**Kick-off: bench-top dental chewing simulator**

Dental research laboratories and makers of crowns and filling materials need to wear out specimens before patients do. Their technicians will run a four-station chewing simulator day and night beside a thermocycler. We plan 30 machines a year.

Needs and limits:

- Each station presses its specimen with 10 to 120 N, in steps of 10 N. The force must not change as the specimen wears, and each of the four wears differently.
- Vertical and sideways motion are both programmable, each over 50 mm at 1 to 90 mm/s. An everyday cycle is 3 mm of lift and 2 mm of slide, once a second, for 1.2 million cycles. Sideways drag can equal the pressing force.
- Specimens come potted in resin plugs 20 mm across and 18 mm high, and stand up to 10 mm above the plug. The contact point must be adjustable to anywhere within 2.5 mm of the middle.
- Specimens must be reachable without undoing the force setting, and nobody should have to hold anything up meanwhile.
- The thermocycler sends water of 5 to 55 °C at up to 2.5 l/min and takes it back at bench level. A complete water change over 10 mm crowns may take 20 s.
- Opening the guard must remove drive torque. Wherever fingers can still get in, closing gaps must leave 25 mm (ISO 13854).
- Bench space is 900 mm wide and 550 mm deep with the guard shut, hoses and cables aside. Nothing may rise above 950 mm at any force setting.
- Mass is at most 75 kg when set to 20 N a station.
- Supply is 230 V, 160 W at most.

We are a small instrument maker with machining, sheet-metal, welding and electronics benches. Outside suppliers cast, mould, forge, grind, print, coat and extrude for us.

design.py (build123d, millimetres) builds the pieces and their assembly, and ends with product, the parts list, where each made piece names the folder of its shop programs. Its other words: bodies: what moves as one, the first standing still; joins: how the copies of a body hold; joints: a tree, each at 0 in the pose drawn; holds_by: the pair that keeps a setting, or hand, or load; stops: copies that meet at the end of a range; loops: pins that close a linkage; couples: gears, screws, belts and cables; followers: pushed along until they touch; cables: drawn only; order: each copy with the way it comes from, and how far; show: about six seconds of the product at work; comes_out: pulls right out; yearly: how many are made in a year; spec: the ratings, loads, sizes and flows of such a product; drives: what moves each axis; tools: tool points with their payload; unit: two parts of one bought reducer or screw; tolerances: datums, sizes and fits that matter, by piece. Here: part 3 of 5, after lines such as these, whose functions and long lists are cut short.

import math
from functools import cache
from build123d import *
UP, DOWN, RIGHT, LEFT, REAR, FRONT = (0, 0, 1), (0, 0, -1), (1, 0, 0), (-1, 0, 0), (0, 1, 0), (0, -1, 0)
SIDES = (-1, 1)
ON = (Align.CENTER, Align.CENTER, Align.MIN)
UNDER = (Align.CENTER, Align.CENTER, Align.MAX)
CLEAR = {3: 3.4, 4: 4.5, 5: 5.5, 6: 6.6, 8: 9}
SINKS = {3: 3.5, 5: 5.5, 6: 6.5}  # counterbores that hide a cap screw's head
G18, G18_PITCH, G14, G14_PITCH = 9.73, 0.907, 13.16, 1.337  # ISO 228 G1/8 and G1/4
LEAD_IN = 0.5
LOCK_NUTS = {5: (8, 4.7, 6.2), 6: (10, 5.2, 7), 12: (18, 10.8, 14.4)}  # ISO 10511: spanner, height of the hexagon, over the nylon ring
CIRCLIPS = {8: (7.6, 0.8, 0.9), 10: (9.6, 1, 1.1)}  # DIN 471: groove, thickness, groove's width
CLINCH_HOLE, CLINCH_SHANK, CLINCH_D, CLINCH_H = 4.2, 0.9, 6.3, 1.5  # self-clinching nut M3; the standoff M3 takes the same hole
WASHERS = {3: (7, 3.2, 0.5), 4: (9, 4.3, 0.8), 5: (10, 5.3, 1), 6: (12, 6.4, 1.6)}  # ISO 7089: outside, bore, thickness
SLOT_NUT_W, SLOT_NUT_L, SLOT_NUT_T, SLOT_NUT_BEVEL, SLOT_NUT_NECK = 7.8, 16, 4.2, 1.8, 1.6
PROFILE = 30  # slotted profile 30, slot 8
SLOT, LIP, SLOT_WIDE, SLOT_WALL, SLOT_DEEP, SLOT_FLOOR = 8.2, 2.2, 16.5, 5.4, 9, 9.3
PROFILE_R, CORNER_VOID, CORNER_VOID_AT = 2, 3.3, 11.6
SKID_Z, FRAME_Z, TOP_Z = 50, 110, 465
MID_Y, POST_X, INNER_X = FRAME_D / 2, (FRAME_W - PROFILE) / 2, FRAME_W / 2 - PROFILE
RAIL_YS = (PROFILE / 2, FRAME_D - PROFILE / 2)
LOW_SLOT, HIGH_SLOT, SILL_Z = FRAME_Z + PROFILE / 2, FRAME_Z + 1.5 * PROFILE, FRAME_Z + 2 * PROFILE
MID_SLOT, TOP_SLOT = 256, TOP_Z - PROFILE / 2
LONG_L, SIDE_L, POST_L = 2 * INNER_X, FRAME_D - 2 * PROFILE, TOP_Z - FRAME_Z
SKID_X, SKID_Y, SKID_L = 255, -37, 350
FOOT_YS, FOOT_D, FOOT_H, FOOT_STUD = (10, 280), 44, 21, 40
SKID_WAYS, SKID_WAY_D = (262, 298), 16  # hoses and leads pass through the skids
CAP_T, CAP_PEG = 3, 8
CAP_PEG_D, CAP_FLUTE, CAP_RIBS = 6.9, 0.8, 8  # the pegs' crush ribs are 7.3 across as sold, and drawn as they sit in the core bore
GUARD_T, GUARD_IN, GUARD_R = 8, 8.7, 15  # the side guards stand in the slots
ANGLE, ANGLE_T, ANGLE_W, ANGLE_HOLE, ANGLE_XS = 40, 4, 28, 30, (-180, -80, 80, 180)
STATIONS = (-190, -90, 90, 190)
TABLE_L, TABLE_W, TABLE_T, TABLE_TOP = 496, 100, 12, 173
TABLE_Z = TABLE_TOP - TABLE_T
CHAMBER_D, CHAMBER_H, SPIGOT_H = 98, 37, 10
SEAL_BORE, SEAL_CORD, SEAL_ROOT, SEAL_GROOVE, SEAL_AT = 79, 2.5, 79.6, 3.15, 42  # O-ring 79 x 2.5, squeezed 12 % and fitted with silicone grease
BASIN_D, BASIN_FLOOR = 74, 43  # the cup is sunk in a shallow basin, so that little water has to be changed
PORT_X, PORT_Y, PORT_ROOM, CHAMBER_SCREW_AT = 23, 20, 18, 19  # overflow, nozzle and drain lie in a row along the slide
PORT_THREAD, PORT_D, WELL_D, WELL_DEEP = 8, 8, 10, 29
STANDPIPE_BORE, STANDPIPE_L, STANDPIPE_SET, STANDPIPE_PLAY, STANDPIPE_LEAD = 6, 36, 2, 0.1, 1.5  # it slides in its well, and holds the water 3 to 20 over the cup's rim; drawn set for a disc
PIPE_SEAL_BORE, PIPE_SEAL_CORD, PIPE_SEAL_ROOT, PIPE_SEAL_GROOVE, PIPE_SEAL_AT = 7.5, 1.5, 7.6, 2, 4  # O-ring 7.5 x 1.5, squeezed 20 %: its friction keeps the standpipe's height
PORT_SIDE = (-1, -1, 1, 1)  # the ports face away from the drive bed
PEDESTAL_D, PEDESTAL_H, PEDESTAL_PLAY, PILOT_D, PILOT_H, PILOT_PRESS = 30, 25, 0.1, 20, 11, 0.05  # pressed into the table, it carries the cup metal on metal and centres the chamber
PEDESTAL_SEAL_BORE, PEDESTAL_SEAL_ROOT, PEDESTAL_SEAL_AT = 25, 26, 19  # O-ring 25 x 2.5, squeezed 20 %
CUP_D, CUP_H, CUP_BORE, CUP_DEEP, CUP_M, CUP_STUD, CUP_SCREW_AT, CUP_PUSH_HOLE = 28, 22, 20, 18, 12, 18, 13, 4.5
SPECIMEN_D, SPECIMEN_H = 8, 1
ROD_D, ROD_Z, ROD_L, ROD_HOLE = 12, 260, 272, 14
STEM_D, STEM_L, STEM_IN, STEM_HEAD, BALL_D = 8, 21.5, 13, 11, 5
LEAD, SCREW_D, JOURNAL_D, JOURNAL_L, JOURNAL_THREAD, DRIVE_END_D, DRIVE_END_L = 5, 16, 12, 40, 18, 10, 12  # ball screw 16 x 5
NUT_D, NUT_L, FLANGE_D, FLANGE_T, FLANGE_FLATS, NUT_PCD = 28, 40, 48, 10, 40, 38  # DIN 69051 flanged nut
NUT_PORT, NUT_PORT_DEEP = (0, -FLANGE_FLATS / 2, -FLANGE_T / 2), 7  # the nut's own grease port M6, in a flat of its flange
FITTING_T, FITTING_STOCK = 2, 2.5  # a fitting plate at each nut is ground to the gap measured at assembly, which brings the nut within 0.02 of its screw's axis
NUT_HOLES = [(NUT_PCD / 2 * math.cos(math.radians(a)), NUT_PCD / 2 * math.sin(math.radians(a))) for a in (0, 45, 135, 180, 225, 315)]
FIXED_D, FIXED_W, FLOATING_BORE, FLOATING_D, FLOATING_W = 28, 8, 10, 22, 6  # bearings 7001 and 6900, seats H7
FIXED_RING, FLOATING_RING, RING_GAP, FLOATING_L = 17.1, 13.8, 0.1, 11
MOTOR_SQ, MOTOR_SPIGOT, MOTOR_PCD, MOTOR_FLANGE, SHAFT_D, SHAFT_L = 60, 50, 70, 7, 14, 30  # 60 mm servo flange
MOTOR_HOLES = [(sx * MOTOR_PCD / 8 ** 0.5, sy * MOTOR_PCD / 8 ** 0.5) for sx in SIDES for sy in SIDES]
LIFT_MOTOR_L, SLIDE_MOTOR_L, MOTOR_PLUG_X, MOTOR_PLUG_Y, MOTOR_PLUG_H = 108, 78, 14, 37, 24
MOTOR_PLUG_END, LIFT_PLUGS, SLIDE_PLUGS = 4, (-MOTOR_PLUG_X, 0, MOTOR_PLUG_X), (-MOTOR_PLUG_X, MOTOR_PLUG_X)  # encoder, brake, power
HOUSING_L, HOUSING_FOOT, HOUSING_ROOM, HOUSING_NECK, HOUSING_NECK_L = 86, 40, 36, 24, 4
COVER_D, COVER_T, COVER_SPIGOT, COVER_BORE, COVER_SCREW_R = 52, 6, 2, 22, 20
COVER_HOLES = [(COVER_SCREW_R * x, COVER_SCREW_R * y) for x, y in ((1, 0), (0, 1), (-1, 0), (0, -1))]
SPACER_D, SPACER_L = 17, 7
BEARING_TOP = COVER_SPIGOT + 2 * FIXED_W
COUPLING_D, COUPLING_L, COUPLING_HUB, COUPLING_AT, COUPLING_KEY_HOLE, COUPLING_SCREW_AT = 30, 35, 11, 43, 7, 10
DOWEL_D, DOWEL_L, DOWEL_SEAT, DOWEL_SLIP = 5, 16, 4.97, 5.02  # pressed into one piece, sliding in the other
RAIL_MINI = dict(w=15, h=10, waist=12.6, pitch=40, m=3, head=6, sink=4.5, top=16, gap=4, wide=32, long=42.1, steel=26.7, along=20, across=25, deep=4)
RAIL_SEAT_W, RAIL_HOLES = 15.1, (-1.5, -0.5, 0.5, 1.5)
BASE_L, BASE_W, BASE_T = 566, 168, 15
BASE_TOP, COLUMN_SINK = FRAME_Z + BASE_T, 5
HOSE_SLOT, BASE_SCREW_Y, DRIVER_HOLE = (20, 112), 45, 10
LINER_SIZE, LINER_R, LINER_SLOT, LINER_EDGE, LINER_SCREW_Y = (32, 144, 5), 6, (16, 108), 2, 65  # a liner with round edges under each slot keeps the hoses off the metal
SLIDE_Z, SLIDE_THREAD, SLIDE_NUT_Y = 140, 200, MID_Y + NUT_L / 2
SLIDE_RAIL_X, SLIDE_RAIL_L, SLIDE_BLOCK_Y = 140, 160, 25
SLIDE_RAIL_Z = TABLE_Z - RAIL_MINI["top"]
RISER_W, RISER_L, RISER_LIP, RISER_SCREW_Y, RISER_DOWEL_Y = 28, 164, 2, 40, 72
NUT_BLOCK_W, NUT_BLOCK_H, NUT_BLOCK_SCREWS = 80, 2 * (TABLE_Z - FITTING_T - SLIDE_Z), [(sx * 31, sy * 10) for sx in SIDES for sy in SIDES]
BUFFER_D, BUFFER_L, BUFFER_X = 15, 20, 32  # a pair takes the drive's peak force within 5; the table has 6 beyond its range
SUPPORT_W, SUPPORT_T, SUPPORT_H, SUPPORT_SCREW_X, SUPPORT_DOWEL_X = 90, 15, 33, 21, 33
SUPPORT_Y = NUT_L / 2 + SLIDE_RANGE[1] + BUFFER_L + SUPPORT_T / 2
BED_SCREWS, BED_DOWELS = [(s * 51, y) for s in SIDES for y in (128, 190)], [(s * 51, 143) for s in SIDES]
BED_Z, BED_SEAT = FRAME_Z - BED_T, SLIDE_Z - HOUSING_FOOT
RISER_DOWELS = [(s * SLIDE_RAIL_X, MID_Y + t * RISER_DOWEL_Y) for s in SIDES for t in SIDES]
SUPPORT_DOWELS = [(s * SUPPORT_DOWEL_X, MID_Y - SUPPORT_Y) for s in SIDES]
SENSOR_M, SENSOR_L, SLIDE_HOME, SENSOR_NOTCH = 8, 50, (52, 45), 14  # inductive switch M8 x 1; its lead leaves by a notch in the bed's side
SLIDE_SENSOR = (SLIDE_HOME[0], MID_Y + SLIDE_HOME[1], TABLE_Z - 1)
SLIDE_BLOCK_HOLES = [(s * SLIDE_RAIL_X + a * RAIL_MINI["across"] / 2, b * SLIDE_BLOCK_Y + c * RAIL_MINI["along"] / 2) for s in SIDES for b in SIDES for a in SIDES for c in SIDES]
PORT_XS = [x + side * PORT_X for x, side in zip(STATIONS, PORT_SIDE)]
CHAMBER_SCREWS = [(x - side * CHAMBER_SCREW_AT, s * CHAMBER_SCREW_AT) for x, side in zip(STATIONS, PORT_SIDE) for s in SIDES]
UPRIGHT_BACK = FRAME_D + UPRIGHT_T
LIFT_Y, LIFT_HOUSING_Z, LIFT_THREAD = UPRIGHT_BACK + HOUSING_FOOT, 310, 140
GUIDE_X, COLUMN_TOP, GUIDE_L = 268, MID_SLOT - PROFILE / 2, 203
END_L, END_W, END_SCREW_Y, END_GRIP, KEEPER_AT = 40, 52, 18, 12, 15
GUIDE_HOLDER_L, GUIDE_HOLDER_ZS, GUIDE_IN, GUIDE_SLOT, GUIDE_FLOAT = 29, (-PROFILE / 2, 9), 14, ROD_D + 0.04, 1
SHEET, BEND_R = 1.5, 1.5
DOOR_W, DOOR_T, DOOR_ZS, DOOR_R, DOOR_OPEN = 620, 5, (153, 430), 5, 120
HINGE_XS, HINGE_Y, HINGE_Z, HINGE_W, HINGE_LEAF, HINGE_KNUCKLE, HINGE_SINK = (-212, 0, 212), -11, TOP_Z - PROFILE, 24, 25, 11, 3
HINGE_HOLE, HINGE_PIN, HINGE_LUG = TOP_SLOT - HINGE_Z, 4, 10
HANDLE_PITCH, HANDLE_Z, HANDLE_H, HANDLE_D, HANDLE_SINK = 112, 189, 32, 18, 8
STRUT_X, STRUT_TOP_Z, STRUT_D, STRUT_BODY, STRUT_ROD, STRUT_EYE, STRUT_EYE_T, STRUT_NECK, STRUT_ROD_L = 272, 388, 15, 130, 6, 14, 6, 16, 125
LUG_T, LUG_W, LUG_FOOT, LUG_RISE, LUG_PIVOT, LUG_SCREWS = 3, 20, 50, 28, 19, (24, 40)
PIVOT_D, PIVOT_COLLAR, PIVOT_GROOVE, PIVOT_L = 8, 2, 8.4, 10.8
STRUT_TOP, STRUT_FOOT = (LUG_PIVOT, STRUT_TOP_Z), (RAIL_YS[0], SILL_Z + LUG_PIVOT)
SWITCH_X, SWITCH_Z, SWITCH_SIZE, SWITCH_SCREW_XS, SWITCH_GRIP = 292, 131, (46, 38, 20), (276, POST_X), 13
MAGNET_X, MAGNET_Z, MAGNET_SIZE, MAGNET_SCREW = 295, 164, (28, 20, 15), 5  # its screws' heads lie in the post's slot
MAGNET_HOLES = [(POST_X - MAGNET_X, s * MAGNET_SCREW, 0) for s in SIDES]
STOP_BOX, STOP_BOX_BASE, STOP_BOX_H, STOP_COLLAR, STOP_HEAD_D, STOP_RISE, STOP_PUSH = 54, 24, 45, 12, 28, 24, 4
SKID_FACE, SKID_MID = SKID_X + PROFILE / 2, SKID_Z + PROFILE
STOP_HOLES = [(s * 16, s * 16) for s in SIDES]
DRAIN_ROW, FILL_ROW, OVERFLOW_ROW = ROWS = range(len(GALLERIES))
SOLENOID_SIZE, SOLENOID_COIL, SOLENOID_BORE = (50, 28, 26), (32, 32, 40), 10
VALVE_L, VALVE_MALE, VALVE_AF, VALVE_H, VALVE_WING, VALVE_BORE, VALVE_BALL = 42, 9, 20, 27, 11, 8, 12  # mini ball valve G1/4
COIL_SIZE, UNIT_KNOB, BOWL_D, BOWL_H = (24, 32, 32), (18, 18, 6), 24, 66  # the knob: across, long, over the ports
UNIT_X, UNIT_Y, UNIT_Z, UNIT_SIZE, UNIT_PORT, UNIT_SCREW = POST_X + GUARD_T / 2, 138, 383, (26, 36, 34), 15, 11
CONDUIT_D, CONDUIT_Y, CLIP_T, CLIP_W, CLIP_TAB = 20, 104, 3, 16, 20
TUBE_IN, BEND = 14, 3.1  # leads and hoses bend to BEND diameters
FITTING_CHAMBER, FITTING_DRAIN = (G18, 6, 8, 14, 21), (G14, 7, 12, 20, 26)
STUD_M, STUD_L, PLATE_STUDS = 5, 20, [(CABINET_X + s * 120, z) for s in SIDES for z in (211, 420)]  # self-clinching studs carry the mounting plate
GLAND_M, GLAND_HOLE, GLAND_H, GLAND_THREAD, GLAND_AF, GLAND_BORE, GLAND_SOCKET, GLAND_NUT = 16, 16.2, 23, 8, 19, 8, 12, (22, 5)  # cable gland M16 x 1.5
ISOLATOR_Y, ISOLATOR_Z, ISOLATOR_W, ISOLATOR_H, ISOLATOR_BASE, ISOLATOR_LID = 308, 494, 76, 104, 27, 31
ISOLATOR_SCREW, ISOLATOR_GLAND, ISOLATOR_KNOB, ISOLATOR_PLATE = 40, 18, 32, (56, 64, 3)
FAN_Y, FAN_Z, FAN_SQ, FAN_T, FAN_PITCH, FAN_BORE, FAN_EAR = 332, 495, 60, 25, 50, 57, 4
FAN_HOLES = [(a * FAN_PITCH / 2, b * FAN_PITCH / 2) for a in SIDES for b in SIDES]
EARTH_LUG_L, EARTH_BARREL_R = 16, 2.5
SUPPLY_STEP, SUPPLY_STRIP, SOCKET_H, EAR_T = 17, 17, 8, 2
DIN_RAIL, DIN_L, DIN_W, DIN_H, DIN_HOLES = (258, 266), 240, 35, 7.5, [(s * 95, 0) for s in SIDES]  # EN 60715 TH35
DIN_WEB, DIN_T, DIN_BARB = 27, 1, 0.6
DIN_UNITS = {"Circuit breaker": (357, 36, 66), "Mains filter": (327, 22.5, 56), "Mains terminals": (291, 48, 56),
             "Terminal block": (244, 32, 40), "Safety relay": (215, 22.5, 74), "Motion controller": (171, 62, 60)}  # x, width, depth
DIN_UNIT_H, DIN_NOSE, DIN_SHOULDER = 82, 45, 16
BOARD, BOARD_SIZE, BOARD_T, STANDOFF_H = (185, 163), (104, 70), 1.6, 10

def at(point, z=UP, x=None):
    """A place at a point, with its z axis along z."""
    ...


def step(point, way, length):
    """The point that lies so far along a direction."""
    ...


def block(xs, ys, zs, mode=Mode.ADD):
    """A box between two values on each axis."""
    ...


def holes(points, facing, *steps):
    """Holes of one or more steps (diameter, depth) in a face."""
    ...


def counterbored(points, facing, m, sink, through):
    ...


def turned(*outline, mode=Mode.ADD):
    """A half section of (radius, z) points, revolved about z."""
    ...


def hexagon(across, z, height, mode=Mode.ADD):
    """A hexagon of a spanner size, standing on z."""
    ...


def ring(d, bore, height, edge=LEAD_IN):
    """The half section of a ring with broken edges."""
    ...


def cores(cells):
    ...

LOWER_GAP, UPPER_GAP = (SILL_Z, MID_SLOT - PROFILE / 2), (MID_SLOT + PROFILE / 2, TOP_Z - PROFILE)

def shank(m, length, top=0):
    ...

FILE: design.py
def make_nut(m, across, height):
    with BuildPart() as nut:
        turned((m / 2, 0), (across / 2, 0), (0.6 * across, 0.07 * across), (0.6 * across, height - 0.07 * across), (across / 2, height), (m / 2, height))
        hexagon(across, 0, height, Mode.INTERSECT)
    return nut.part


def make_lock_nut(m):
    across, height, top = LOCK_NUTS[m]
    with BuildPart() as nut:
        add(make_nut(m, across, height))
        turned((m / 2, height), (0.47 * across, height), (0.4 * across, top), (m / 2, top))
    return nut.part


def make_clinch_nut():
    """The shank stands in the sheet, under z = 0."""
    with BuildPart() as nut:
        turned((1.5, -CLINCH_SHANK), (CLINCH_HOLE / 2, -CLINCH_SHANK), (CLINCH_HOLE / 2, 0), (CLINCH_D / 2, 0), (CLINCH_D / 2, CLINCH_H), (1.5, CLINCH_H))
    return nut.part


def make_clinch_stud():
    """The head lies flush in the sheet's far face, at z = 0."""
    with BuildPart() as stud:
        turned((0, 0), (STUD_M / 2, 0), (STUD_M / 2, STUD_L - 0.6), (STUD_M / 2 - 0.6, STUD_L), (0, STUD_L))
    return stud.part


def make_threaded_rod(m, length):
    with BuildPart() as rod:
        turned(*shank(m, length), (0, 0))
    return rod.part


def make_sleeve(d, bore, height):
    """A washer, a spacer or a bearing's ring."""
    with BuildPart() as sleeve:
        Cylinder(d / 2, height, align=ON)
        Cylinder(bore / 2, height, align=ON, mode=Mode.SUBTRACT)
    return sleeve.part


def make_dowel(length):
    with BuildPart() as dowel:
        Cylinder(DOWEL_D / 2, length, align=ON)
        chamfer(dowel.edges().filter_by(GeomType.CIRCLE), LEAD_IN)
    return dowel.part


def make_slot_nut(m, long):
    """Origin under the slot's lips, x along the slot. A hammer nut has two round corners, so that it turns a quarter."""
    half, floor = SLOT_NUT_L / 2, -SLOT_NUT_T
    flank = [(half, 0), (half, floor + SLOT_NUT_BEVEL), (half - SLOT_NUT_BEVEL, floor)]
    with BuildPart() as nut:
        with BuildSketch(Plane.YZ):
            Polygon(*[(-y, z) for y, z in flank], *flank[::-1], align=None)
        extrude(amount=long / 2, both=True)
        for across, height, mode in ((SLOT_NUT_L, floor, Mode.INTERSECT), (SLOT_NUT_W, SLOT_NUT_NECK, Mode.ADD)):
            with BuildSketch() as plan:
                Rectangle(long, across)
                fillet([v for v in plan.vertices() if v.X * v.Y > 0], 3.5)
            extrude(amount=height, mode=mode)
        holes([(0, 0, SLOT_NUT_NECK)], UP, (m, SLOT_NUT_NECK + SLOT_NUT_T))
    return nut.part


def make_cap(cells):
    with BuildPart() as cap:
        with BuildSketch():
            RectangleRounded(PROFILE, PROFILE * cells, PROFILE_R)
        extrude(amount=CAP_T)
        chamfer(cap.edges().group_by(Axis.Z)[-1], 0.8)
        with BuildSketch():
            with Locations(*[(0, y) for y in cores(cells)]):
                Circle(CAP_PEG_D / 2)
                with PolarLocations(CAP_PEG_D / 2, CAP_RIBS):
                    Circle(CAP_FLUTE / 2, mode=Mode.SUBTRACT)
        extrude(amount=-CAP_PEG)
    return cap.part


def make_cable_bush():
    """The shank has barbs; it is drawn plain"""
    r = SKID_WAY_D / 2
    with BuildPart() as bush:
        turned((r - 1.5, -PROFILE), (r + 0.045, -PROFILE), (r + 0.045, 0), (r + 2, 0), (r + 2, 1.5), (r - 1.5, 1.5))
    return bush.part


def make_foot_base():
    with BuildPart() as base:
        turned((0, 0), (FOOT_D / 2, 0), (FOOT_D / 2, 5), (FOOT_D / 2 - 3, 8), (9, 13), (4, 13), (4, 4), (0, 4))
    return base.part


def make_foot_stud():
    with BuildPart() as stud:
        turned((0, 4), (4, 4), (4, FOOT_H + FOOT_STUD - 0.8), (3.2, FOOT_H + FOOT_STUD), (0, FOOT_H + FOOT_STUD))
        hexagon(10, FOOT_H - 5, 5)
    return stud.part


# ================================================================ bought drive parts
def make_ball_screw(thread, floating=False):
    """Origin at the fixed bearing's shoulder; the ball thread is drawn plain, at its major diameter"""
    end, r, k, groove = -JOURNAL_L - DRIVE_END_L, SCREW_D / 2, FLOATING_BORE / 2, thread + FLOATING_W
    root, _, width = CIRCLIPS[FLOATING_BORE]
    tail = [(k, thread), (k, groove), (root / 2, groove), (root / 2, groove + width), (k, groove + width), (k, thread + FLOATING_L - LEAD_IN), (k - LEAD_IN, thread + FLOATING_L), (0, thread + FLOATING_L)]
    with BuildPart() as screw:
        turned((0, end), (DRIVE_END_D / 2 - LEAD_IN, end), (DRIVE_END_D / 2, end + LEAD_IN), (DRIVE_END_D / 2, -JOURNAL_L), (JOURNAL_D / 2 - LEAD_IN, -JOURNAL_L), (JOURNAL_D / 2, LEAD_IN - JOURNAL_L),
               (JOURNAL_D / 2, 0), (r, 0), (r, thread - 1), (r - 1, thread), *(tail if floating else [(0, thread)]))
    return screw.part

def make_ball_nut():
    """Origin on the flange's seat."""
    with BuildPart() as nut:
        Cylinder(FLANGE_D / 2, FLANGE_T, align=UNDER)
        Box(FLANGE_D, FLANGE_FLATS, FLANGE_T, align=UNDER, mode=Mode.INTERSECT)
        turned((0, 0), (NUT_D / 2, 0), (NUT_D / 2, NUT_L - 0.8), (NUT_D / 2 - 0.8, NUT_L), (0, NUT_L))
        holes([NUT_PORT], FRONT, (6, NUT_PORT_DEEP), (3, FLANGE_FLATS / 2))
        holes([(x, y, 0) for x, y in NUT_HOLES], UP, (CLEAR[5], FLANGE_T))
        holes([(0, 0, NUT_L)], UP, (SCREW_D + 0.4, NUT_L + FLANGE_T), (SCREW_D + 6, 1))
    return nut.part


def make_circlip(shaft):
    groove, thickness, _ = CIRCLIPS[shaft]
    with BuildPart() as clip:
        with BuildSketch():
            with Locations((0, 0.04 * shaft)):
                Circle(0.625 * shaft)
            with Locations((0, -0.6 * shaft)):
                RectangleRounded(0.84 * shaft, 0.4 * shaft, 1)
            Circle(groove / 2, mode=Mode.SUBTRACT)
            Rectangle(0.24 * shaft, shaft, align=(Align.CENTER, Align.MAX), mode=Mode.SUBTRACT)
        extrude(amount=thickness)
    return clip.part


def make_coupling():
    """Two clamp hubs and the bellows between them."""
    r, far = COUPLING_D / 2, COUPLING_L - COUPLING_HUB
    folds = [(r - 1 - 2.5 * (k % 2 == 0), COUPLING_HUB + (far - COUPLING_HUB) * k / 10) for k in range(11)]
    with BuildPart() as coupling:
        turned((DRIVE_END_D / 2, 0), (r, 0), (r, COUPLING_HUB), *folds, (r, far), (r, COUPLING_L), (SHAFT_D / 2, COUPLING_L), (SHAFT_D / 2, far), (10, far), (10, COUPLING_HUB), (DRIVE_END_D / 2, COUPLING_HUB))
        for z in (0, far + 1):
            block((-0.5, 0.5), (0, r), (z, z + COUPLING_HUB - 1), Mode.SUBTRACT)
        holes([(r, COUPLING_SCREW_AT, z) for z in (COUPLING_HUB / 2, far + COUPLING_HUB / 2)], RIGHT, (5.5, r - 8), (2.5, r - 6))  # the clamp screws' heads and sockets
    return coupling.part


def make_motor(length, plugs):
    """Origin on the flange's face; each lead ends in an angled plug that points at the flange."""
    half, relief_at = MOTOR_SQ / 2, MOTOR_HOLES[-1][0] - 5.5
    with BuildPart() as case:
        with BuildSketch():
            RectangleRounded(MOTOR_SQ, MOTOR_SQ, 3)
        extrude(amount=length)
        chamfer(case.edges().group_by(Axis.Z)[-1], 1.5)
        for sx in SIDES:
            for sy in SIDES:
                block((sx * relief_at, sx * half), (sy * relief_at, sy * half), (MOTOR_FLANGE, length), Mode.SUBTRACT)
        Cylinder(MOTOR_SPIGOT / 2 - 0.01, 3, align=UNDER)
        holes([(x, y, 0) for x, y in MOTOR_HOLES], DOWN, (CLEAR[5], MOTOR_FLANGE))
        holes([(0, 0, -3)], DOWN, (SHAFT_D + 0.1, SHAFT_L + 3))
        for x in plugs:
            block((x - 5, x + 5), (half, MOTOR_PLUG_Y), (length - MOTOR_PLUG_END - 12, length - MOTOR_PLUG_END))
            with Locations((x, MOTOR_PLUG_Y, length - MOTOR_PLUG_END)):
                Cylinder(6, MOTOR_PLUG_H, align=UNDER)
    return case.part


def make_motor_shaft():
    with BuildPart() as shaft:
        Cylinder(SHAFT_D / 2, 2 * SHAFT_L)
        chamfer(shaft.edges().filter_by(GeomType.CIRCLE), LEAD_IN)
    return shaft.part


def rail_section(rail, play=0):
    w, waist, h = rail["w"] / 2 + play, rail["waist"] / 2 + play, rail["h"]
    side = [(w, 0), (w, 0.45 * h), (waist, 0.58 * h), (waist, 0.68 * h), (w, 0.8 * h), (w, h + play)]
    with BuildSketch(Plane.YZ, mode=Mode.PRIVATE) as section:
        Polygon(*side, *[(-y, z) for y, z in side[::-1]], align=None)
    return section.sketch


def make_rail(rail, length):
    with BuildPart() as bar:
        extrude(rail_section(rail), amount=length / 2, both=True)
        holes([(k * rail["pitch"], 0, rail["h"]) for k in RAIL_HOLES], UP, (rail["m"] + 0.5, rail["h"]), (rail["head"], rail["sink"]))
    return bar.part


def block_holes(rail):
    return [(a * rail["along"] / 2, b * rail["across"] / 2, rail["top"]) for a in SIDES for b in SIDES]


def make_rail_block(rail):
    """Origin on the rail's seat."""
    with BuildPart() as carriage:
        with Locations((0, 0, rail["gap"])):
            Box(rail["steel"], rail["wide"], rail["top"] - rail["gap"], align=ON)
            Box(rail["long"], rail["wide"] - 1, rail["top"] - rail["gap"] - 1, align=ON)
        extrude(rail_section(rail, 0.05), amount=rail["long"] / 2, both=True, mode=Mode.SUBTRACT)
        holes(block_holes(rail), UP, (rail["m"], rail["deep"]))
    return carriage.part


def make_bush(d, length):
    with BuildPart() as bush:
        turned(*ring(d, ROD_D + 0.04, length, 0.4))
    return bush.part


def make_buffer():
    with BuildPart() as buffer:
        turned(*shank(4, 10), (BUFFER_D / 2, 0), (BUFFER_D / 2, BUFFER_L - 1), (BUFFER_D / 2 - 1, BUFFER_L), (0, BUFFER_L))
    return buffer.part


def make_home_switch():
    """Origin on the sensing face."""
    with BuildPart() as switch:
        Cylinder(SENSOR_M / 2, SENSOR_L, align=UNDER)
        chamfer(switch.edges().filter_by(GeomType.CIRCLE), LEAD_IN)
    return switch.part


def make_grease_nipple():
    with BuildPart() as nipple:
        turned(*shank(6, 5.5), (3, 3), (2.2, 4.5), (2.2, 6), (3.25, 7.5), (3.25, 8.3), (2, 10.5), (0, 10.5))
        hexagon(7, 0, 3)
    return nipple.part


def make_tip_ball():
    with BuildPart() as ball:
        Sphere(BALL_D / 2)
    return ball.part


def make_specimen():
    """A disc of the material on test, potted in resin."""
    with BuildPart() as specimen:
        Cylinder(CUP_BORE / 2 - 0.05, CUP_DEEP, align=ON)
        Cylinder(SPECIMEN_D / 2, CUP_DEEP + SPECIMEN_H, align=ON)
    return specimen.part


def make_seal(root, cord):
    """An O-ring, stretched onto its groove's root."""
    with BuildPart() as seal:
        Torus((root + cord) / 2, cord / 2)
    return seal.part


# ================================================================ bought door parts
def knuckle(xs, d, mode=Mode.ADD):
    with Locations(at((min(xs), 0, 0), RIGHT)):
        Cylinder(d / 2, abs(xs[1] - xs[0]), align=ON, mode=mode)


def make_frame_leaf():
    """Origin on the hinge's axis. Two lugs stop the door when it is open."""
    half, middle = HINGE_W / 2, HINGE_W / 4
    with BuildPart() as leaf:
        block((-half, half), (0, -HINGE_Y), (0, HINGE_LEAF))
        fillet(leaf.edges().filter_by(Axis.Y).group_by(Axis.Z)[-1], 4)
        knuckle((-half, half), HINGE_KNUCKLE)
        with BuildSketch(Plane.YZ):
            with BuildLine():
                lug = CenterArc((0, 0), HINGE_LUG, 90, 180 - DOOR_OPEN)
                Polyline(lug @ 1, (0, 0), lug @ 0)
            make_face()
        extrude(amount=half, both=True)
        block((-middle, middle), (-HINGE_LUG, 0), (0, HINGE_LUG), Mode.SUBTRACT)
        knuckle((-middle, middle), HINGE_KNUCKLE + 0.4, Mode.SUBTRACT)
        knuckle((-middle, middle), HINGE_PIN)
        counterbored([(0, 0, HINGE_HOLE)], FRONT, 5, HINGE_SINK, -HINGE_Y)
    return leaf.part


def make_door_leaf():
    half, middle = HINGE_W / 2, HINGE_W / 4 - 0.1
    with BuildPart() as leaf:
        block((-half, half), (0, -HINGE_Y - DOOR_T), (-HINGE_LEAF, -1))
        fillet(leaf.edges().filter_by(Axis.Y).group_by(Axis.Z)[0], 4)
        for s in SIDES:
            knuckle((s * middle, s * half), HINGE_KNUCKLE + 0.4, Mode.SUBTRACT)
        knuckle((-middle, middle), HINGE_KNUCKLE)
        knuckle((-middle, middle), HINGE_PIN + 0.1, Mode.SUBTRACT)
        counterbored([(0, 0, -HINGE_HOLE)], FRONT, 5, HINGE_SINK, -HINGE_Y)
    return leaf.part


def make_handle():
    with BuildPart() as handle:
        with BuildSketch():
            SlotCenterToCenter(HANDLE_PITCH, HANDLE_D)
        extrude(amount=HANDLE_H)
        fillet(handle.edges().group_by(Axis.Z)[-1], 3)
        with BuildSketch(Plane.XZ):
            RectangleRounded(HANDLE_PITCH - HANDLE_D, 2 * (HANDLE_H - HANDLE_SINK), 10)
        extrude(amount=HANDLE_D, both=True, mode=Mode.SUBTRACT)
        counterbored([(s * HANDLE_PITCH / 2, 0, HANDLE_H) for s in SIDES], UP, 6, HANDLE_SINK, HANDLE_H)
    return handle.part


def strut_eye():
    xs = (-STRUT_EYE_T / 2, STRUT_EYE_T / 2)
    knuckle(xs, STRUT_EYE)
    block(xs, (-4.5, 4.5), (0, STRUT_NECK))
    knuckle(xs, PIVOT_D + 0.1, Mode.SUBTRACT)


def make_strut_tube():
    with BuildPart() as tube:
        with Locations((0, 0, STRUT_NECK)):
            Cylinder(STRUT_D / 2, STRUT_BODY, align=ON)
        fillet(tube.edges().filter_by(GeomType.CIRCLE), 1.5)
        holes([(0, 0, STRUT_NECK + STRUT_BODY)], UP, (STRUT_ROD + 0.1, STRUT_BODY - 6))
        strut_eye()
    return tube.part


def make_strut_rod():
    with BuildPart() as rod:
        with Locations((0, 0, STRUT_NECK)):
            Cylinder(STRUT_ROD / 2 - 0.01, STRUT_ROD_L, align=ON)
        strut_eye()
    return rod.part


def casing(size, radius=3, z=0):
    """A box with round corners and a broken top edge."""
    with BuildPart(mode=Mode.PRIVATE) as case:
        with BuildSketch(Plane.XY.offset(z)):
            RectangleRounded(size[0], size[1], radius)
        extrude(amount=size[2])
        chamfer(case.edges().group_by(Axis.Z)[-1], radius / 3)
    add(case.part)


def make_door_switch():
    with BuildPart() as switch:
        casing(SWITCH_SIZE)
        counterbored([(x - SWITCH_X, LOW_SLOT - SWITCH_Z, SWITCH_SIZE[2]) for x in SWITCH_SCREW_XS], UP, 5, SWITCH_SIZE[2] - SWITCH_GRIP, SWITCH_SIZE[2])
    return switch.part


def make_door_magnet():
    with BuildPart() as magnet:
        casing(MAGNET_SIZE)
        holes(MAGNET_HOLES, DOWN, (3, 9))
    return magnet.part


def make_stop_box():
    with BuildPart() as box:
        casing((STOP_BOX, STOP_BOX, STOP_BOX_BASE), 4)
        casing((STOP_BOX, STOP_BOX, STOP_BOX_H - STOP_BOX_BASE), 4, STOP_BOX_BASE)
        holes([(x, y, STOP_BOX_H) for x, y in STOP_HOLES], UP, (5, 1))
        holes([(x, y, 0) for x, y in STOP_HOLES], DOWN, (4, 10))
        holes([(0, 0, 0)], DOWN, (GLAND_M, GLAND_SOCKET))
    return box.part


def make_stop_collar():
    with BuildPart() as collar:
        turned(*ring(STOP_HEAD_D - 2, STOP_HEAD_D / 2, STOP_COLLAR))
    return collar.part


def make_stop_button():
    r = STOP_HEAD_D / 2
    with BuildPart() as button:
        turned((0, 0), (r / 2 - 0.02, 0), (r / 2 - 0.02, STOP_COLLAR), (r, STOP_COLLAR), (r, STOP_RISE), (0, STOP_RISE))
        fillet(button.edges().group_by(Axis.Z)[-1], 5)
    return button.part


# ================================================================ bought water parts
def fitting_bore(tube):
    return {8: 5.5, 12: 8.5}[tube]


def make_fitting(thread, long, tube, across, height):
    with BuildPart() as fitting:
        turned(*shank(thread, long), (across / 2 - 0.1, 0), (across / 2 - 0.1, height - 3), (tube / 2 + 1, height - 2.5), (tube / 2 + 1, height - 1.4), (tube / 2 + 2, height - 1.4), (tube / 2 + 2, height), (0, height))
        hexagon(across, 0, 4)
        holes([(0, 0, height)], UP, (fitting_bore(tube), height + long), (tube + 0.2, TUBE_IN))
    return fitting.part


def make_elbow(thread, long, tube, across, height, reach, tee=False):
    """The tube leaves along x; a tee has a second one that leaves the other way."""
    heel = reach if tee else tube / 2 + 2
    with BuildPart() as elbow:
        turned(*shank(thread, long), (tube / 2 + 1.5, 0), (tube / 2 + 1.5, height), (0, height))
        hexagon(across, 0, 5)
        with Locations(at((-heel, 0, height), RIGHT)):
            Cylinder(tube / 2 + 3, reach + heel, align=ON)
        holes([(0, 0, -long)], DOWN, (fitting_bore(tube), long + height))
        for s in SIDES if tee else SIDES[1:]:
            holes([(s * reach, 0, height)], (s, 0, 0), (tube - 2, reach + tube / 2 - 1), (tube + 0.2, TUBE_IN))
    return elbow.part


def make_drain_solenoid():
    """Origin at the shoulder of its male end; the water runs along x, and the coil stands toward -y."""
    long, wide, high = SOLENOID_SIZE
    with BuildPart() as valve:
        block((0, long), (-wide / 2, wide / 2), (-high / 2, high / 2))
        knuckle((-FITTING_DRAIN[1], 0), G14)
        with Locations(at((long / 2, -wide / 2, 0), FRONT, RIGHT)):
            casing(SOLENOID_COIL)
        holes([(long, 0, 0)], RIGHT, (G14, PORT_THREAD + 1), (SOLENOID_BORE, 2 * long))
    return valve.part


def make_drain_valve():
    """The male end is up, the stem lies along x."""
    with BuildPart() as valve:
        hexagon(VALVE_AF, -VALVE_L / 2, VALVE_L - VALVE_MALE)
        Cylinder(G14 / 2, VALVE_L / 2, align=ON)
        knuckle((0, VALVE_H - VALVE_WING - 0.3), 10)
        holes([(0, 0, -VALVE_L / 2)], DOWN, (VALVE_BORE, VALVE_L), (G14, VALVE_MALE))
        Sphere(VALVE_BALL / 2 + 0.1, mode=Mode.SUBTRACT)
        knuckle((0, VALVE_H), 5.1, Mode.SUBTRACT)
    return valve.part


def make_valve_handle():
    """Ball, stem and wing, drawn open."""
    with BuildPart() as handle:
        Sphere(VALVE_BALL / 2)
        knuckle((0, VALVE_H), 5)
        Cylinder(VALVE_BORE / 2, VALVE_L, mode=Mode.SUBTRACT)
        with BuildSketch(Plane.YZ.offset(VALVE_H - VALVE_WING)):
            Circle(7)
            SlotOverall(24, 7, rotation=90)
        extrude(amount=VALVE_WING)
    return handle.part


def make_water_unit():
    """Flow regulator, filter head and solenoid valve in one block; origin on its mounting face."""
    deep, long, high = UNIT_SIZE
    with BuildPart() as body:
        block((0, deep), (-long / 2, long / 2), (-high / 2, high / 2))
        chamfer(body.edges().filter_by(Axis.Z).group_by(Axis.X)[-1], 2)
        for s in SIDES:
            holes([(UNIT_PORT, s * long / 2, 0)], (0, s, 0), (G18, 8), (5, long / 2))
        holes([(0, 0, s * UNIT_SCREW) for s in SIDES], LEFT, (4, 9))
    return body.part


def make_valve_coil():
    with BuildPart() as coil:
        casing(COIL_SIZE)
    return coil.part


def make_throttle_knob():
    with BuildPart() as knob:
        Cylinder(UNIT_KNOB[0] / 2, UNIT_KNOB[1], align=ON)
        chamfer(knob.edges().group_by(Axis.Z)[-1], 1.5)
        with PolarLocations(UNIT_KNOB[0] / 2 + 1, 8):
            Cylinder(2, UNIT_KNOB[1], align=ON, mode=Mode.SUBTRACT)
    return knob.part


def make_filter_bowl():
    r = BOWL_D / 2
    with BuildPart() as bowl:
        turned((0, 0), (r - 1, 0), (r - 1, 8), (r, 8), (r, BOWL_H - 14), (r - 4, BOWL_H - 8), (3, BOWL_H - 8), (3, BOWL_H), (0, BOWL_H))
    return bowl.part


def make_conduit_clip():
    """Origin on the screw's axis; the conduit runs along y."""
    with BuildPart() as clip:
        with BuildSketch(Plane.XZ):
            with Locations((CLIP_TAB, CLIP_T + CONDUIT_D / 2)):
                Circle(CONDUIT_D / 2 + CLIP_T)
            with Locations((-CLIP_W / 2, 0)):
                Rectangle(CLIP_TAB + CLIP_W / 2, CLIP_T, align=Align.MIN)
            with Locations((CLIP_TAB, CLIP_T + CONDUIT_D / 2)):
                Circle(CONDUIT_D / 2 + 0.1, mode=Mode.SUBTRACT)
        extrude(amount=CLIP_W / 2, both=True)
        holes([(0, 0, CLIP_T)], UP, (CLEAR[5], CLIP_T))
    return clip.part


def make_plug(d, length, pins=()):
    """Origin where the cable enters."""
    r = d / 2
    with BuildPart() as plug:
        turned((0, 0), (0.7 * r, 0), (0.85 * r, 0.35 * length), (0.85 * r, 0.55 * length), (r, 0.55 * length), (r, length - 1), (r - 1, length), (0, length))
        for x in pins:
            with Locations((x, 0, length)):
                Cylinder(2.4, 19, align=ON)
    return plug.part


# ================================================================ bought cabinet parts
def make_gland():
    with BuildPart() as gland:
        turned(*shank(GLAND_M, GLAND_THREAD), (8, 6.5), (9, 6.5), (9, GLAND_H - 6), (8, GLAND_H - 2), (6, GLAND_H), (0, GLAND_H))
        hexagon(GLAND_AF, 0, 5.5)
        hexagon(GLAND_AF, 6.5, 8)
        holes([(0, 0, GLAND_H)], UP, (GLAND_BORE, GLAND_H + GLAND_THREAD))
    return gland.part


def make_isolator_base():
    with BuildPart() as base:
        casing((ISOLATOR_W, ISOLATOR_H, ISOLATOR_BASE), 4)
        holes([(0, s * ISOLATOR_SCREW, 0) for s in SIDES], DOWN, (4, 10))
        holes([(s * ISOLATOR_GLAND, -ISOLATOR_H / 2, ISOLATOR_BASE / 2) for s in SIDES], FRONT, (GLAND_M, GLAND_SOCKET))
    return base.part


def make_isolator_lid():
    with BuildPart() as lid:
        with BuildSketch():
            RectangleRounded(ISOLATOR_W, ISOLATOR_H, 6)
        extrude(amount=ISOLATOR_LID, taper=4)
        fillet(lid.edges().group_by(Axis.Z)[-1], 3)
    return lid.part


def make_isolator_plate():
    with BuildPart() as plate:
        casing(ISOLATOR_PLATE)
        holes([(0, 0, 0)], DOWN, (12.1, ISOLATOR_PLATE[2]))
    return plate.part


def make_isolator_knob():
    with BuildPart() as knob:
        Cylinder(ISOLATOR_KNOB / 2, 12, align=ON)
        casing((10, ISOLATOR_KNOB, 26))
        Cylinder(6, ISOLATOR_PLATE[2], align=UNDER)
    return knob.part


def make_fan():
    with BuildPart() as fan:
        with BuildSketch(Plane.XY, Plane.XY.offset(FAN_T - FAN_EAR)):
            RectangleRounded(FAN_SQ, FAN_SQ, 4)
        extrude(amount=FAN_EAR)
        Cylinder(FAN_SQ / 2 - 0.2, FAN_T, align=ON)
        Cylinder(FAN_BORE / 2, FAN_T, align=ON, mode=Mode.SUBTRACT)
        holes([(x, y, FAN_T) for x, y in FAN_HOLES], UP, (4.3, FAN_T))
        Cylinder(FAN_SQ / 4, FAN_T - 1, align=ON)
        with PolarLocations(0.36 * FAN_SQ, 3):
            Box(FAN_SQ / 4, 4, 3, align=ON)
        with Locations((0, 0, FAN_T / 2 + 1)):
            with PolarLocations(0.34 * FAN_SQ, 7):
                Box(FAN_SQ / 5, 1, FAN_T - 6, rotation=(35, 0, 0))
    return fan.part


def make_supply(size, pattern, m):
    """The terminals are at +x."""
    long, wide, high = size
    with BuildPart() as supply:
        Box(long, wide, high, align=ON)
        block((long / 2 - SUPPLY_STEP, long / 2), (-wide / 2, wide / 2), (SHEET, high), Mode.SUBTRACT)
        block((long / 2 - SUPPLY_STEP, long / 2 - 2), (6 - wide / 2, wide / 2 - 6), (0, SUPPLY_STRIP))
        with Locations((-SUPPLY_STEP / 2, 0, high)):
            with GridLocations(12, 1, long // 16, 1):
                Box(4, wide - 24, 1, align=UNDER, mode=Mode.SUBTRACT)
        holes([(x, y, 0) for x, y in pattern], DOWN, (m, m + 1))
    return supply.part


def make_module(size, ears, sockets):
    """A drive or the computer: a case on a plate with ears, and plugs on its face."""
    with BuildPart() as module:
        casing(size)
        Box(*(max(size[k], 2 * max(p[k] for p in ears) + 12) for k in (0, 1)), EAR_T, align=ON)
        holes([(x, y, EAR_T) for x, y in ears], UP, (CLEAR[4], EAR_T))
        with Locations(*[(x, y, size[2]) for x, y in sockets.values()]):
            Box(14, 16, SOCKET_H, align=ON)
    return module.part


def make_din_rail():
    with BuildPart() as rail:
        block((-DIN_L / 2, DIN_L / 2), (-DIN_WEB / 2, DIN_WEB / 2), (0, DIN_H))
        block((-DIN_L / 2, DIN_L / 2), (-DIN_W / 2, DIN_W / 2), (DIN_H - DIN_T, DIN_H))
        block((-DIN_L / 2, DIN_L / 2), (DIN_T - DIN_WEB / 2, DIN_WEB / 2 - DIN_T), (DIN_T, DIN_H), Mode.SUBTRACT)
        holes([(x, y, DIN_T) for x, y in DIN_HOLES], UP, (CLEAR[4], DIN_T))
    return rail.part


def make_din_unit(name):
    """Origin on the mounting plate; the foot snaps over the rail's lips."""
    _, width, depth = DIN_UNITS[name]
    xs = (-width / 2, width / 2)
    with BuildPart() as unit:
        block(xs, (-DIN_UNIT_H / 2, DIN_UNIT_H / 2), (DIN_H - 3, depth - DIN_SHOULDER))
        casing((width - 1, DIN_NOSE, DIN_SHOULDER), 1.5, depth - DIN_SHOULDER)
        block(xs, (-DIN_W / 2, DIN_W / 2), (DIN_H - DIN_T, DIN_H), Mode.SUBTRACT)
        block(xs, (DIN_BARB - DIN_W / 2, DIN_W / 2 - DIN_BARB), (0, DIN_H), Mode.SUBTRACT)
    return unit.part


def make_standoff():
    with BuildPart() as standoff:
        hexagon(5.5, 0, STANDOFF_H)
        Cylinder(1.5, 6, align=UNDER)
        holes([(0, 0, STANDOFF_H)], UP, (3, 7))
    return standoff.part


def make_earth_lug():
    d, bore, t = WASHERS[5]
    with BuildPart() as lug:
        with BuildSketch():
            Circle(d / 2)
            Rectangle(EARTH_LUG_L / 2, 4, align=(Align.MIN, Align.CENTER))
            Circle(bore / 2, mode=Mode.SUBTRACT)
        extrude(amount=t)
        with Locations(at((EARTH_LUG_L / 2 - 1, 0, EARTH_BARREL_R + t / 4), RIGHT)):
            Cylinder(EARTH_BARREL_R, EARTH_LUG_L / 2 + 1, align=ON)
    return lug.part


# ================================================================ where each copy goes, in the order of assembly
PLACES, BODIES, JOINS = {}, {"frame": []}, []


def place(piece, places, body="frame"):
    """Adds copies of a piece to a body, and returns their names."""
    first = len(PLACES.setdefault(piece, []))
    PLACES[piece] += places
    names = [f"{piece}-{first + k + 1}" for k in range(len(places))]
    BODIES.setdefault(body, []).extend(names)
    return names


def join(copies, others, how):
    JOINS.extend([copy, other, how] for copy, other in zip(copies, others * (len(copies) // len(others))))
    return copies


def put(copies, way=None, travel=60):
    return {"put": copies, "from": list(way), "travel": travel} if way else {"put": copies}


def onward(first, *moves):
    """A step whose way in has further straight moves, as (direction, length), from its place outward."""
    return {"put": first["put"], "path": [list(step((0, 0, 0), *move)) for move in ((first["from"], first["travel"]), *moves)]}


def group(name, steps, way, travel):
    """Builds a group aside, then puts it in."""
    return [{"group": name, "steps": steps}, put([f"@{name}"], way, travel)]


def screws(piece, points, facing, body="frame"):
    """Screws whose heads bear at the points. Those of the drives and the crossbar get a medium thread locker; those in polycarbonate get none, as it would crack the panes."""
    return put(place(piece, [at(p, facing) for p in points], body), facing, int(piece.split("x")[-1]) + 2)


def rings(piece, points, facing, body="frame", travel=15):
    """Washers and nuts that stand at the points."""
    return put(place(piece, [at(p, facing) for p in points], body), facing, travel)


def lifted(points, way, length):
    return [step(p, way, length) for p in points]


def hammer_nuts(m, points, facing, slot):
    """The nuts drop into the slot and turn a quarter; the points lie on the profile's face."""
    return [{**put(place(f"Hammer nut M{m}", [at(step(p, facing, -LIP), facing, slot)]), facing, 10), "turn": {"at": list(p), "axis": list(facing), "angle": 90}} for p in points]


def on_slot(steps, screw, points, facing, slot, grip, *moves):
    """Hammer nuts, the steps that bring the piece, then its screws."""
    m = int(screw.split("M")[-1].split("x")[0])
    tighten = screws(screw, lifted(points, facing, grip), facing)
    return [*hammer_nuts(m, points, facing, slot), *steps, onward(tighten, *moves) if moves else tighten]


def spot(frame, x=0, y=0, z=0):
    """A point given in a place's own axes."""
    return tuple(round(v, 3) for v in (frame * Pos(x, y, z)).position)


def back(way):
    return tuple(-v for v in way)


def dowels(points, way, piece, body="frame"):
    """Pressed half their length into a piece."""
    return put(join(place("Dowel 5x16", [at(step(p, way, -DOWEL_L / 2), way) for p in points], body), [piece], "press"), way, DOWEL_L)


def caps(piece, profiles, places, way):
    return put(join(place(piece, places), profiles, "press"), way, CAP_PEG + 4)


def rail_with_screws(piece, cells, start, way, length):
    """A profile with the frame screws in its ends; their heads slide down the posts' slots."""
    rail = place(piece, [at(start, way, REAR if way == RIGHT else LEFT)])
    middles = [step(start, UP, z) for z in cores(cells)]
    return [put(rail), screws("Button screw M8x20", lifted(middles, way, -LIP), back(way)), screws("Button screw M8x20", lifted(middles, way, length + LIP), way)]


def cross_rail(piece, cells, y, z, way, travel):
    return group(f"{piece.lower()} at {y:g}", rail_with_screws(piece, cells, (-INNER_X, y, z), RIGHT, LONG_L), way, travel)


def guideways(size, rail, seats_at, facing, along, offsets, body):
    """Two profile rails with their screws; two blocks slide onto each from its end."""
    screw = {3: "Cap screw M3x12", 4: "Cap screw M4x20"}[rail["m"]]
    heads = [step(step(p, along, k * rail["pitch"]), facing, rail["h"] - rail["sink"]) for p in seats_at for k in RAIL_HOLES]
    return [put(place(f"{size} rail", [at(p, facing, along) for p in seats_at]), facing, 30), screws(screw, heads, facing),
            put(place(f"{size} block", [at(step(p, along, d), facing, along) for p in seats_at for d in offsets], body), along, 230)]


# ---------------------------------------------------------------- drives
LIFT_DRIVE, SLIDE_DRIVE = at((0, LIFT_Y, LIFT_HOUSING_Z), UP, RIGHT), at((0, UPRIGHT_BACK, SLIDE_Z), REAR, LEFT)


def bearing(name, where, rotor):
    return place(f"{name} outer ring", [where]) + place(f"{name} inner ring", [where], rotor)


def housing_steps(drive, way, rotor):
    """The housing with its pair of bearings, shut by the cover."""
    return [put(place("Drive housing", [drive])),
            *[put(bearing("Fixed bearing", drive * Pos(0, 0, COVER_SPIGOT + k * FIXED_W), rotor), back(way), 25) for k in (1, 0)],
            put(place("Bearing cover", [drive]), back(way), 10),
            screws("Countersunk screw M4x12", [spot(drive, x, y, -COVER_T) for x, y in COVER_HOLES], back(way))]


def motor_steps(drive, way, rotor, axis):
    """Spacer, lock nut, coupling and motor go in from the open end."""
    on = lambda z: [drive * Pos(0, 0, z)]
    spacer, nut, coupling = (place(piece, on(z), rotor) for piece, z in (("Bearing spacer", BEARING_TOP), ("Lock nut M12x1", BEARING_TOP + SPACER_L), ("Coupling", COUPLING_AT)))
    motor = place(f"{axis} motor", on(HOUSING_L)) + place(f"{axis} motor shaft", on(HOUSING_L), rotor)
    join([f"{axis} screw-1", motor[1]], coupling, "clamp")
    return [put(spacer, way, 75), put(nut, way, 70), put(coupling, way, 55), put(motor, way, 40),
            screws("Cap screw M5x16", [spot(drive, x, y, HOUSING_L + MOTOR_FLANGE) for x, y in MOTOR_HOLES], way)]


def screw_steps(axis, drive, nut_at, holder, holder_at, way, body):
    """The ball screw with its nut, the piece that the nut drives, and the nipple in the nut's port."""
    unit = place(f"{axis} screw", [drive * at((0, 0, COVER_SPIGOT), DOWN, RIGHT)], f"{axis.lower()} rotor") + place(f"{axis} nut", [nut_at], body)
    return [put(unit), put(place(holder, [holder_at], body), way, 170), screws("Button screw M5x20", [spot(nut_at, x, y, -FLANGE_T) for x, y in NUT_HOLES], back(way), body),
            rings("Grease nipple", [spot(nut_at, *NUT_PORT)], spot(Rot(nut_at.orientation), *FRONT), body)]


# ---------------------------------------------------------------- base
def skid_steps(side):
    x = side * SKID_X
    skid = place("Skid", [at((x, SKID_Y, SKID_MID), REAR, LEFT)])
    under, floor = [(x, y, SKID_Z) for y in FOOT_YS], [Pos(x, y, 0) for y in FOOT_YS]
    return [put(skid), put(place("Slot nut M8", [at(step(p, UP, LIP), DOWN, REAR) for p in under]), REAR, SKID_L),
            *hammer_nuts(6, [(x, MID_Y + s * BASE_SCREW_Y, FRAME_Z) for s in SIDES], UP, REAR),
            rings("Nut M8", under, DOWN), put(place("Foot stud", floor) + place("Foot base", floor), DOWN, 25),
            put(join(place("Cable bush", [at((side * SKID_FACE, y, SKID_MID), (side, 0, 0)) for y in (SKID_WAYS if side > 0 else SKID_WAYS[:1])]), skid, "press"), (side, 0, 0), PROFILE + 5),
            caps("Skid cap", skid, [at((x, SKID_Y, SKID_MID), FRONT, RIGHT)], FRONT), caps("Skid cap", skid, [at((x, SKID_Y + SKID_L, SKID_MID), REAR, LEFT)], REAR)]


def support_steps(side):
    """The front support drops onto its dowels; the rear one, which holds only buffers, slides on over the screw."""
    frame = at((0, MID_Y + side * SUPPORT_Y, BASE_TOP), UP, (-side, 0, 0))
    support = [put(place("Screw support", [frame])), rings("Buffer", [spot(frame, s * BUFFER_X, SUPPORT_T / 2, SLIDE_Z - BASE_TOP) for s in SIDES], (0, -side, 0))]
    return [*group(f"support {side}", support, *((REAR, 130) if side > 0 else (UP, 20))),
            screws("Cap screw M6x25", [spot(frame, s * SUPPORT_SCREW_X, 0, -BASE_T) for s in SIDES], DOWN)]

def base_steps():
    columns = [(s * GUIDE_X, MID_Y, BASE_TOP) for s in SIDES]
    risers = [(s * SLIDE_RAIL_X, MID_Y, BASE_TOP) for s in SIDES]
    liners = [(x, MID_Y, FRAME_Z - LINER_SIZE[2]) for x in PORT_XS]
    steps = [put(place("Base plate", [Pos(0, MID_Y, FRAME_Z)])),
             put(place("Slot liner", [Pos(p) for p in liners]), DOWN, 10), screws("Button screw M4x12", [step(p, REAR, s * LINER_SCREW_Y) for p in liners for s in SIDES], DOWN),
             rings("Guide column", columns, UP), screws("Button screw M8x25", lifted(columns, DOWN, BASE_T - COLUMN_SINK), DOWN),
             dowels([(x, y, BASE_TOP) for x, y in RISER_DOWELS + SUPPORT_DOWELS], UP, "Base plate-1"), dowels([(x, y, FRAME_Z) for x, y in BED_DOWELS], DOWN, "Base plate-1"),
             put(place("Drive bed", [Pos(0, 0, BED_Z)]), DOWN, 20), screws("Cap screw M6x25", [(x, y, BED_Z + SINKS[6]) for x, y in BED_SCREWS], DOWN),
             put(place("Rail riser", [Pos(p) for p in risers]), UP, 20), screws("Cap screw M6x25", [(x, y + s * RISER_SCREW_Y, FRAME_Z) for x, y, _ in risers for s in SIDES], DOWN),
             *guideways("Slide", RAIL_MINI, lifted(risers, UP, SLIDE_RAIL_Z - BASE_TOP), UP, REAR, (-SLIDE_BLOCK_Y, SLIDE_BLOCK_Y), "table"),
             *support_steps(-1)]
    end = UPRIGHT_BACK + COVER_SPIGOT - SLIDE_THREAD
    drive = screw_steps("Slide", SLIDE_DRIVE, at((0, SLIDE_NUT_Y, SLIDE_Z), FRONT, LEFT), "Nut block", Pos(0, MID_Y, SLIDE_Z), FRONT, "table")
    drive += [put(bearing("Floating bearing", at((0, end, SLIDE_Z), FRONT, RIGHT), "slide rotor"), FRONT, 15), rings("Circlip 10", [(0, end - FLOATING_W, SLIDE_Z)], FRONT, "slide rotor", 8)]
    steps += [{"group": "slide screw", "steps": drive}, {"put": ["@slide screw"], "path": [[0, SUPPORT_T, 0], [0, 0, 60]]}, *support_steps(1),
              rings("Home switch", [SLIDE_SENSOR], UP, travel=55), rings("Thin nut M8x1", [(*SLIDE_SENSOR[:2], BASE_TOP)], UP, travel=40)]
    for side in SIDES:
        steps += group(f"skid {side}", skid_steps(side), DOWN, 30)
    points = [(s * SKID_X, MID_Y + t * BASE_SCREW_Y, BASE_TOP) for s in SIDES for t in SIDES]
    return steps + [rings("Washer M6", points, UP), screws("Cap screw M6x25", lifted(points, UP, WASHERS[6][2]), UP)]


# ---------------------------------------------------------------- frame
def side_steps(side):
    """Rails and guards slide down between two posts."""
    x = side * POST_X
    rail = lambda piece, cells, z: group(f"side rail {side} at {z:g}", rail_with_screws(piece, cells, (x, PROFILE, z), REAR, SIDE_L), UP, POST_L + PROFILE)
    pane = lambda piece, gap: put(place(piece, [at((x - GUARD_T / 2, MID_Y, sum(gap) / 2), RIGHT, REAR)]), UP, POST_L)
    posts = place("Post", [Pos(x, y, FRAME_Z) for y in RAIL_YS])
    return [put(posts[:1]), *rail("Side sill", 2, FRAME_Z + PROFILE), put(posts[1:], UP, 70), pane("Lower guard", LOWER_GAP), *rail("Side rail", 1, MID_SLOT),
            pane("Right guard" if side > 0 else "Left guard", UPPER_GAP), *rail("Side rail", 1, TOP_SLOT)]


def holder_steps(side, z, facing):
    """A shaft holder on a side rail; its screws are eased again when the shaft is in, and tightened after a run of the lift."""
    inward = (-side, 0, 0)
    holder = put(place("Shaft holder", [at((side * GUIDE_X, MID_Y, z), facing, back(inward))]), UP, 45)
    return on_slot([holder], "Cap screw M6x20", [(side * INNER_X, MID_Y + s * END_SCREW_Y, z) for s in SIDES], inward, REAR, END_GRIP, (inward, 25), (UP, 30))


def frame_steps():
    steps = cross_rail("Rear sill", 2, RAIL_YS[1], FRAME_Z + PROFILE, REAR, 130) + cross_rail("Front sill", 2, RAIL_YS[0], FRAME_Z + PROFILE, UP, 70)
    for side, inward in ((-1, REAR), (1, FRONT)):
        corners = [(x, MID_Y + side * SIDE_L / 2, BASE_TOP) for x in ANGLE_XS]
        brackets = put(place("Base bracket", [at(p, UP, (-side, 0, 0)) for p in corners]), UP, 50)
        feet = screws("Cap screw M6x16", lifted(lifted(corners, inward, ANGLE_HOLE), UP, ANGLE_T), UP)
        steps += on_slot([brackets, feet], "Cap screw M6x12", lifted(corners, UP, ANGLE_HOLE), inward, RIGHT, ANGLE_T)
    for side in SIDES:
        steps += group(f"side {side}", side_steps(side), UP, 70)
    steps += on_slot(lug_steps(STRUT_FOOT[0], SILL_Z, UP, "frame"), "Button screw M5x10", [(x, STRUT_FOOT[0], SILL_Z) for x in LUG_HOLES], UP, RIGHT, LUG_T)
    for side in SIDES:
        steps += holder_steps(side, MID_SLOT, UP)
        pad = place("Stop pad", [Pos(side * GUIDE_X, MID_Y, MID_SLOT + GUIDE_HOLDER_ZS[1])])
        steps.append(put(join(pad, [f"Shaft holder-{len(PLACES['Shaft holder'])}"], "glue"), UP, 10))
    return steps + cross_rail("Top rail", 1, RAIL_YS[1], TOP_SLOT, UP, 40)


# ---------------------------------------------------------------- table
def port(x, row):
    """Under a chamber; the rows lie from the rear as the manifold's galleries do from the top."""
    return x, MID_Y + (FILL_ROW - row) * PORT_Y, TABLE_TOP


def chamber_steps(number, x, side):
    """The specimen is clamped in its cup on the bench; the cup goes in when the chamber stands on the table."""
    frame, body = at((x, MID_Y, TABLE_TOP), UP, (side, 0, 0)), f"standpipe {number}"
    on = lambda piece, z: place(piece, [frame * Pos(0, 0, z)], "table")
    base, seal = on("Chamber base", 0), on("Seal", SEAL_AT)
    nozzle = join(place("Nozzle", [frame * Pos(PORT_X, 0, BASIN_FLOOR)], "table"), base, "press")
    foot = step(port(x + side * PORT_X, OVERFLOW_ROW), UP, BASIN_FLOOR - WELL_DEEP + STANDPIPE_SET)
    pipe = [put(place("Standpipe", [Pos(foot)], body)), rings("Standpipe seal", [step(foot, UP, PIPE_SEAL_AT)], DOWN, body, 8)]
    chamber = [put(base), put(seal, UP, 10), rings("Chamber fitting", [port(x + side * PORT_X, row) for row in ROWS], DOWN, "table"),
               put(nozzle, UP, 20), *group(body, pipe, UP, 35), put(join(on("Chamber wall", CHAMBER_H), seal, "press"), UP, 25)]
    cup = [put(on("Specimen cup", PEDESTAL_H)), put(on("Specimen", PEDESTAL_H + CUP_H - CUP_DEEP), UP, 25),
           screws("Set screw M4x4", [spot(frame, 0, -CUP_BORE / 2 - 4 + 0.05, PEDESTAL_H + CUP_SCREW_AT)], (0, -side, 0), "table")]
    return group(f"chamber {number}", chamber, UP, 320) + group(f"cup {number}", cup, UP, 320)


def table_steps():
    """The nut block's screws are tightened with the table run to the front, where the nut is nearest to the floating bearing."""
    top = lambda points, sink: [(x, MID_Y + y, TABLE_TOP - sink) for x, y in points]
    plate, middles = place("Table", [Pos(0, MID_Y, TABLE_Z)], "table"), [(x, MID_Y, TABLE_TOP) for x in STATIONS]
    table = [put(plate), put(join(place("Pedestal", [Pos(p) for p in middles], "table"), plate, "press"), UP, 15), rings("Pedestal seal", lifted(middles, UP, PEDESTAL_SEAL_AT), UP, "table", 10)]
    steps = [put(place("Slide fitting plate", [Pos(0, MID_Y, TABLE_Z - FITTING_T)], "table"), UP, 320), *group("table", table, UP, 320),
             screws("Cap screw M3x12", top(SLIDE_BLOCK_HOLES, SINKS[3]), UP, "table"), screws("Cap screw M5x16", top(NUT_BLOCK_SCREWS, SINKS[5]), UP, "table")]
    for number, (x, side) in enumerate(zip(STATIONS, PORT_SIDE), 1):
        steps += chamber_steps(number, x, side)
    return steps + [screws("Cap screw M5x25", top(CHAMBER_SCREWS, TABLE_T), DOWN, "table")]


# ---------------------------------------------------------------- lift
def clinch_nuts(points, facing, sheet):
    return put(join(place("Clinch nut M3", [at(p, facing) for p in points]), sheet, "press"), facing, 8)
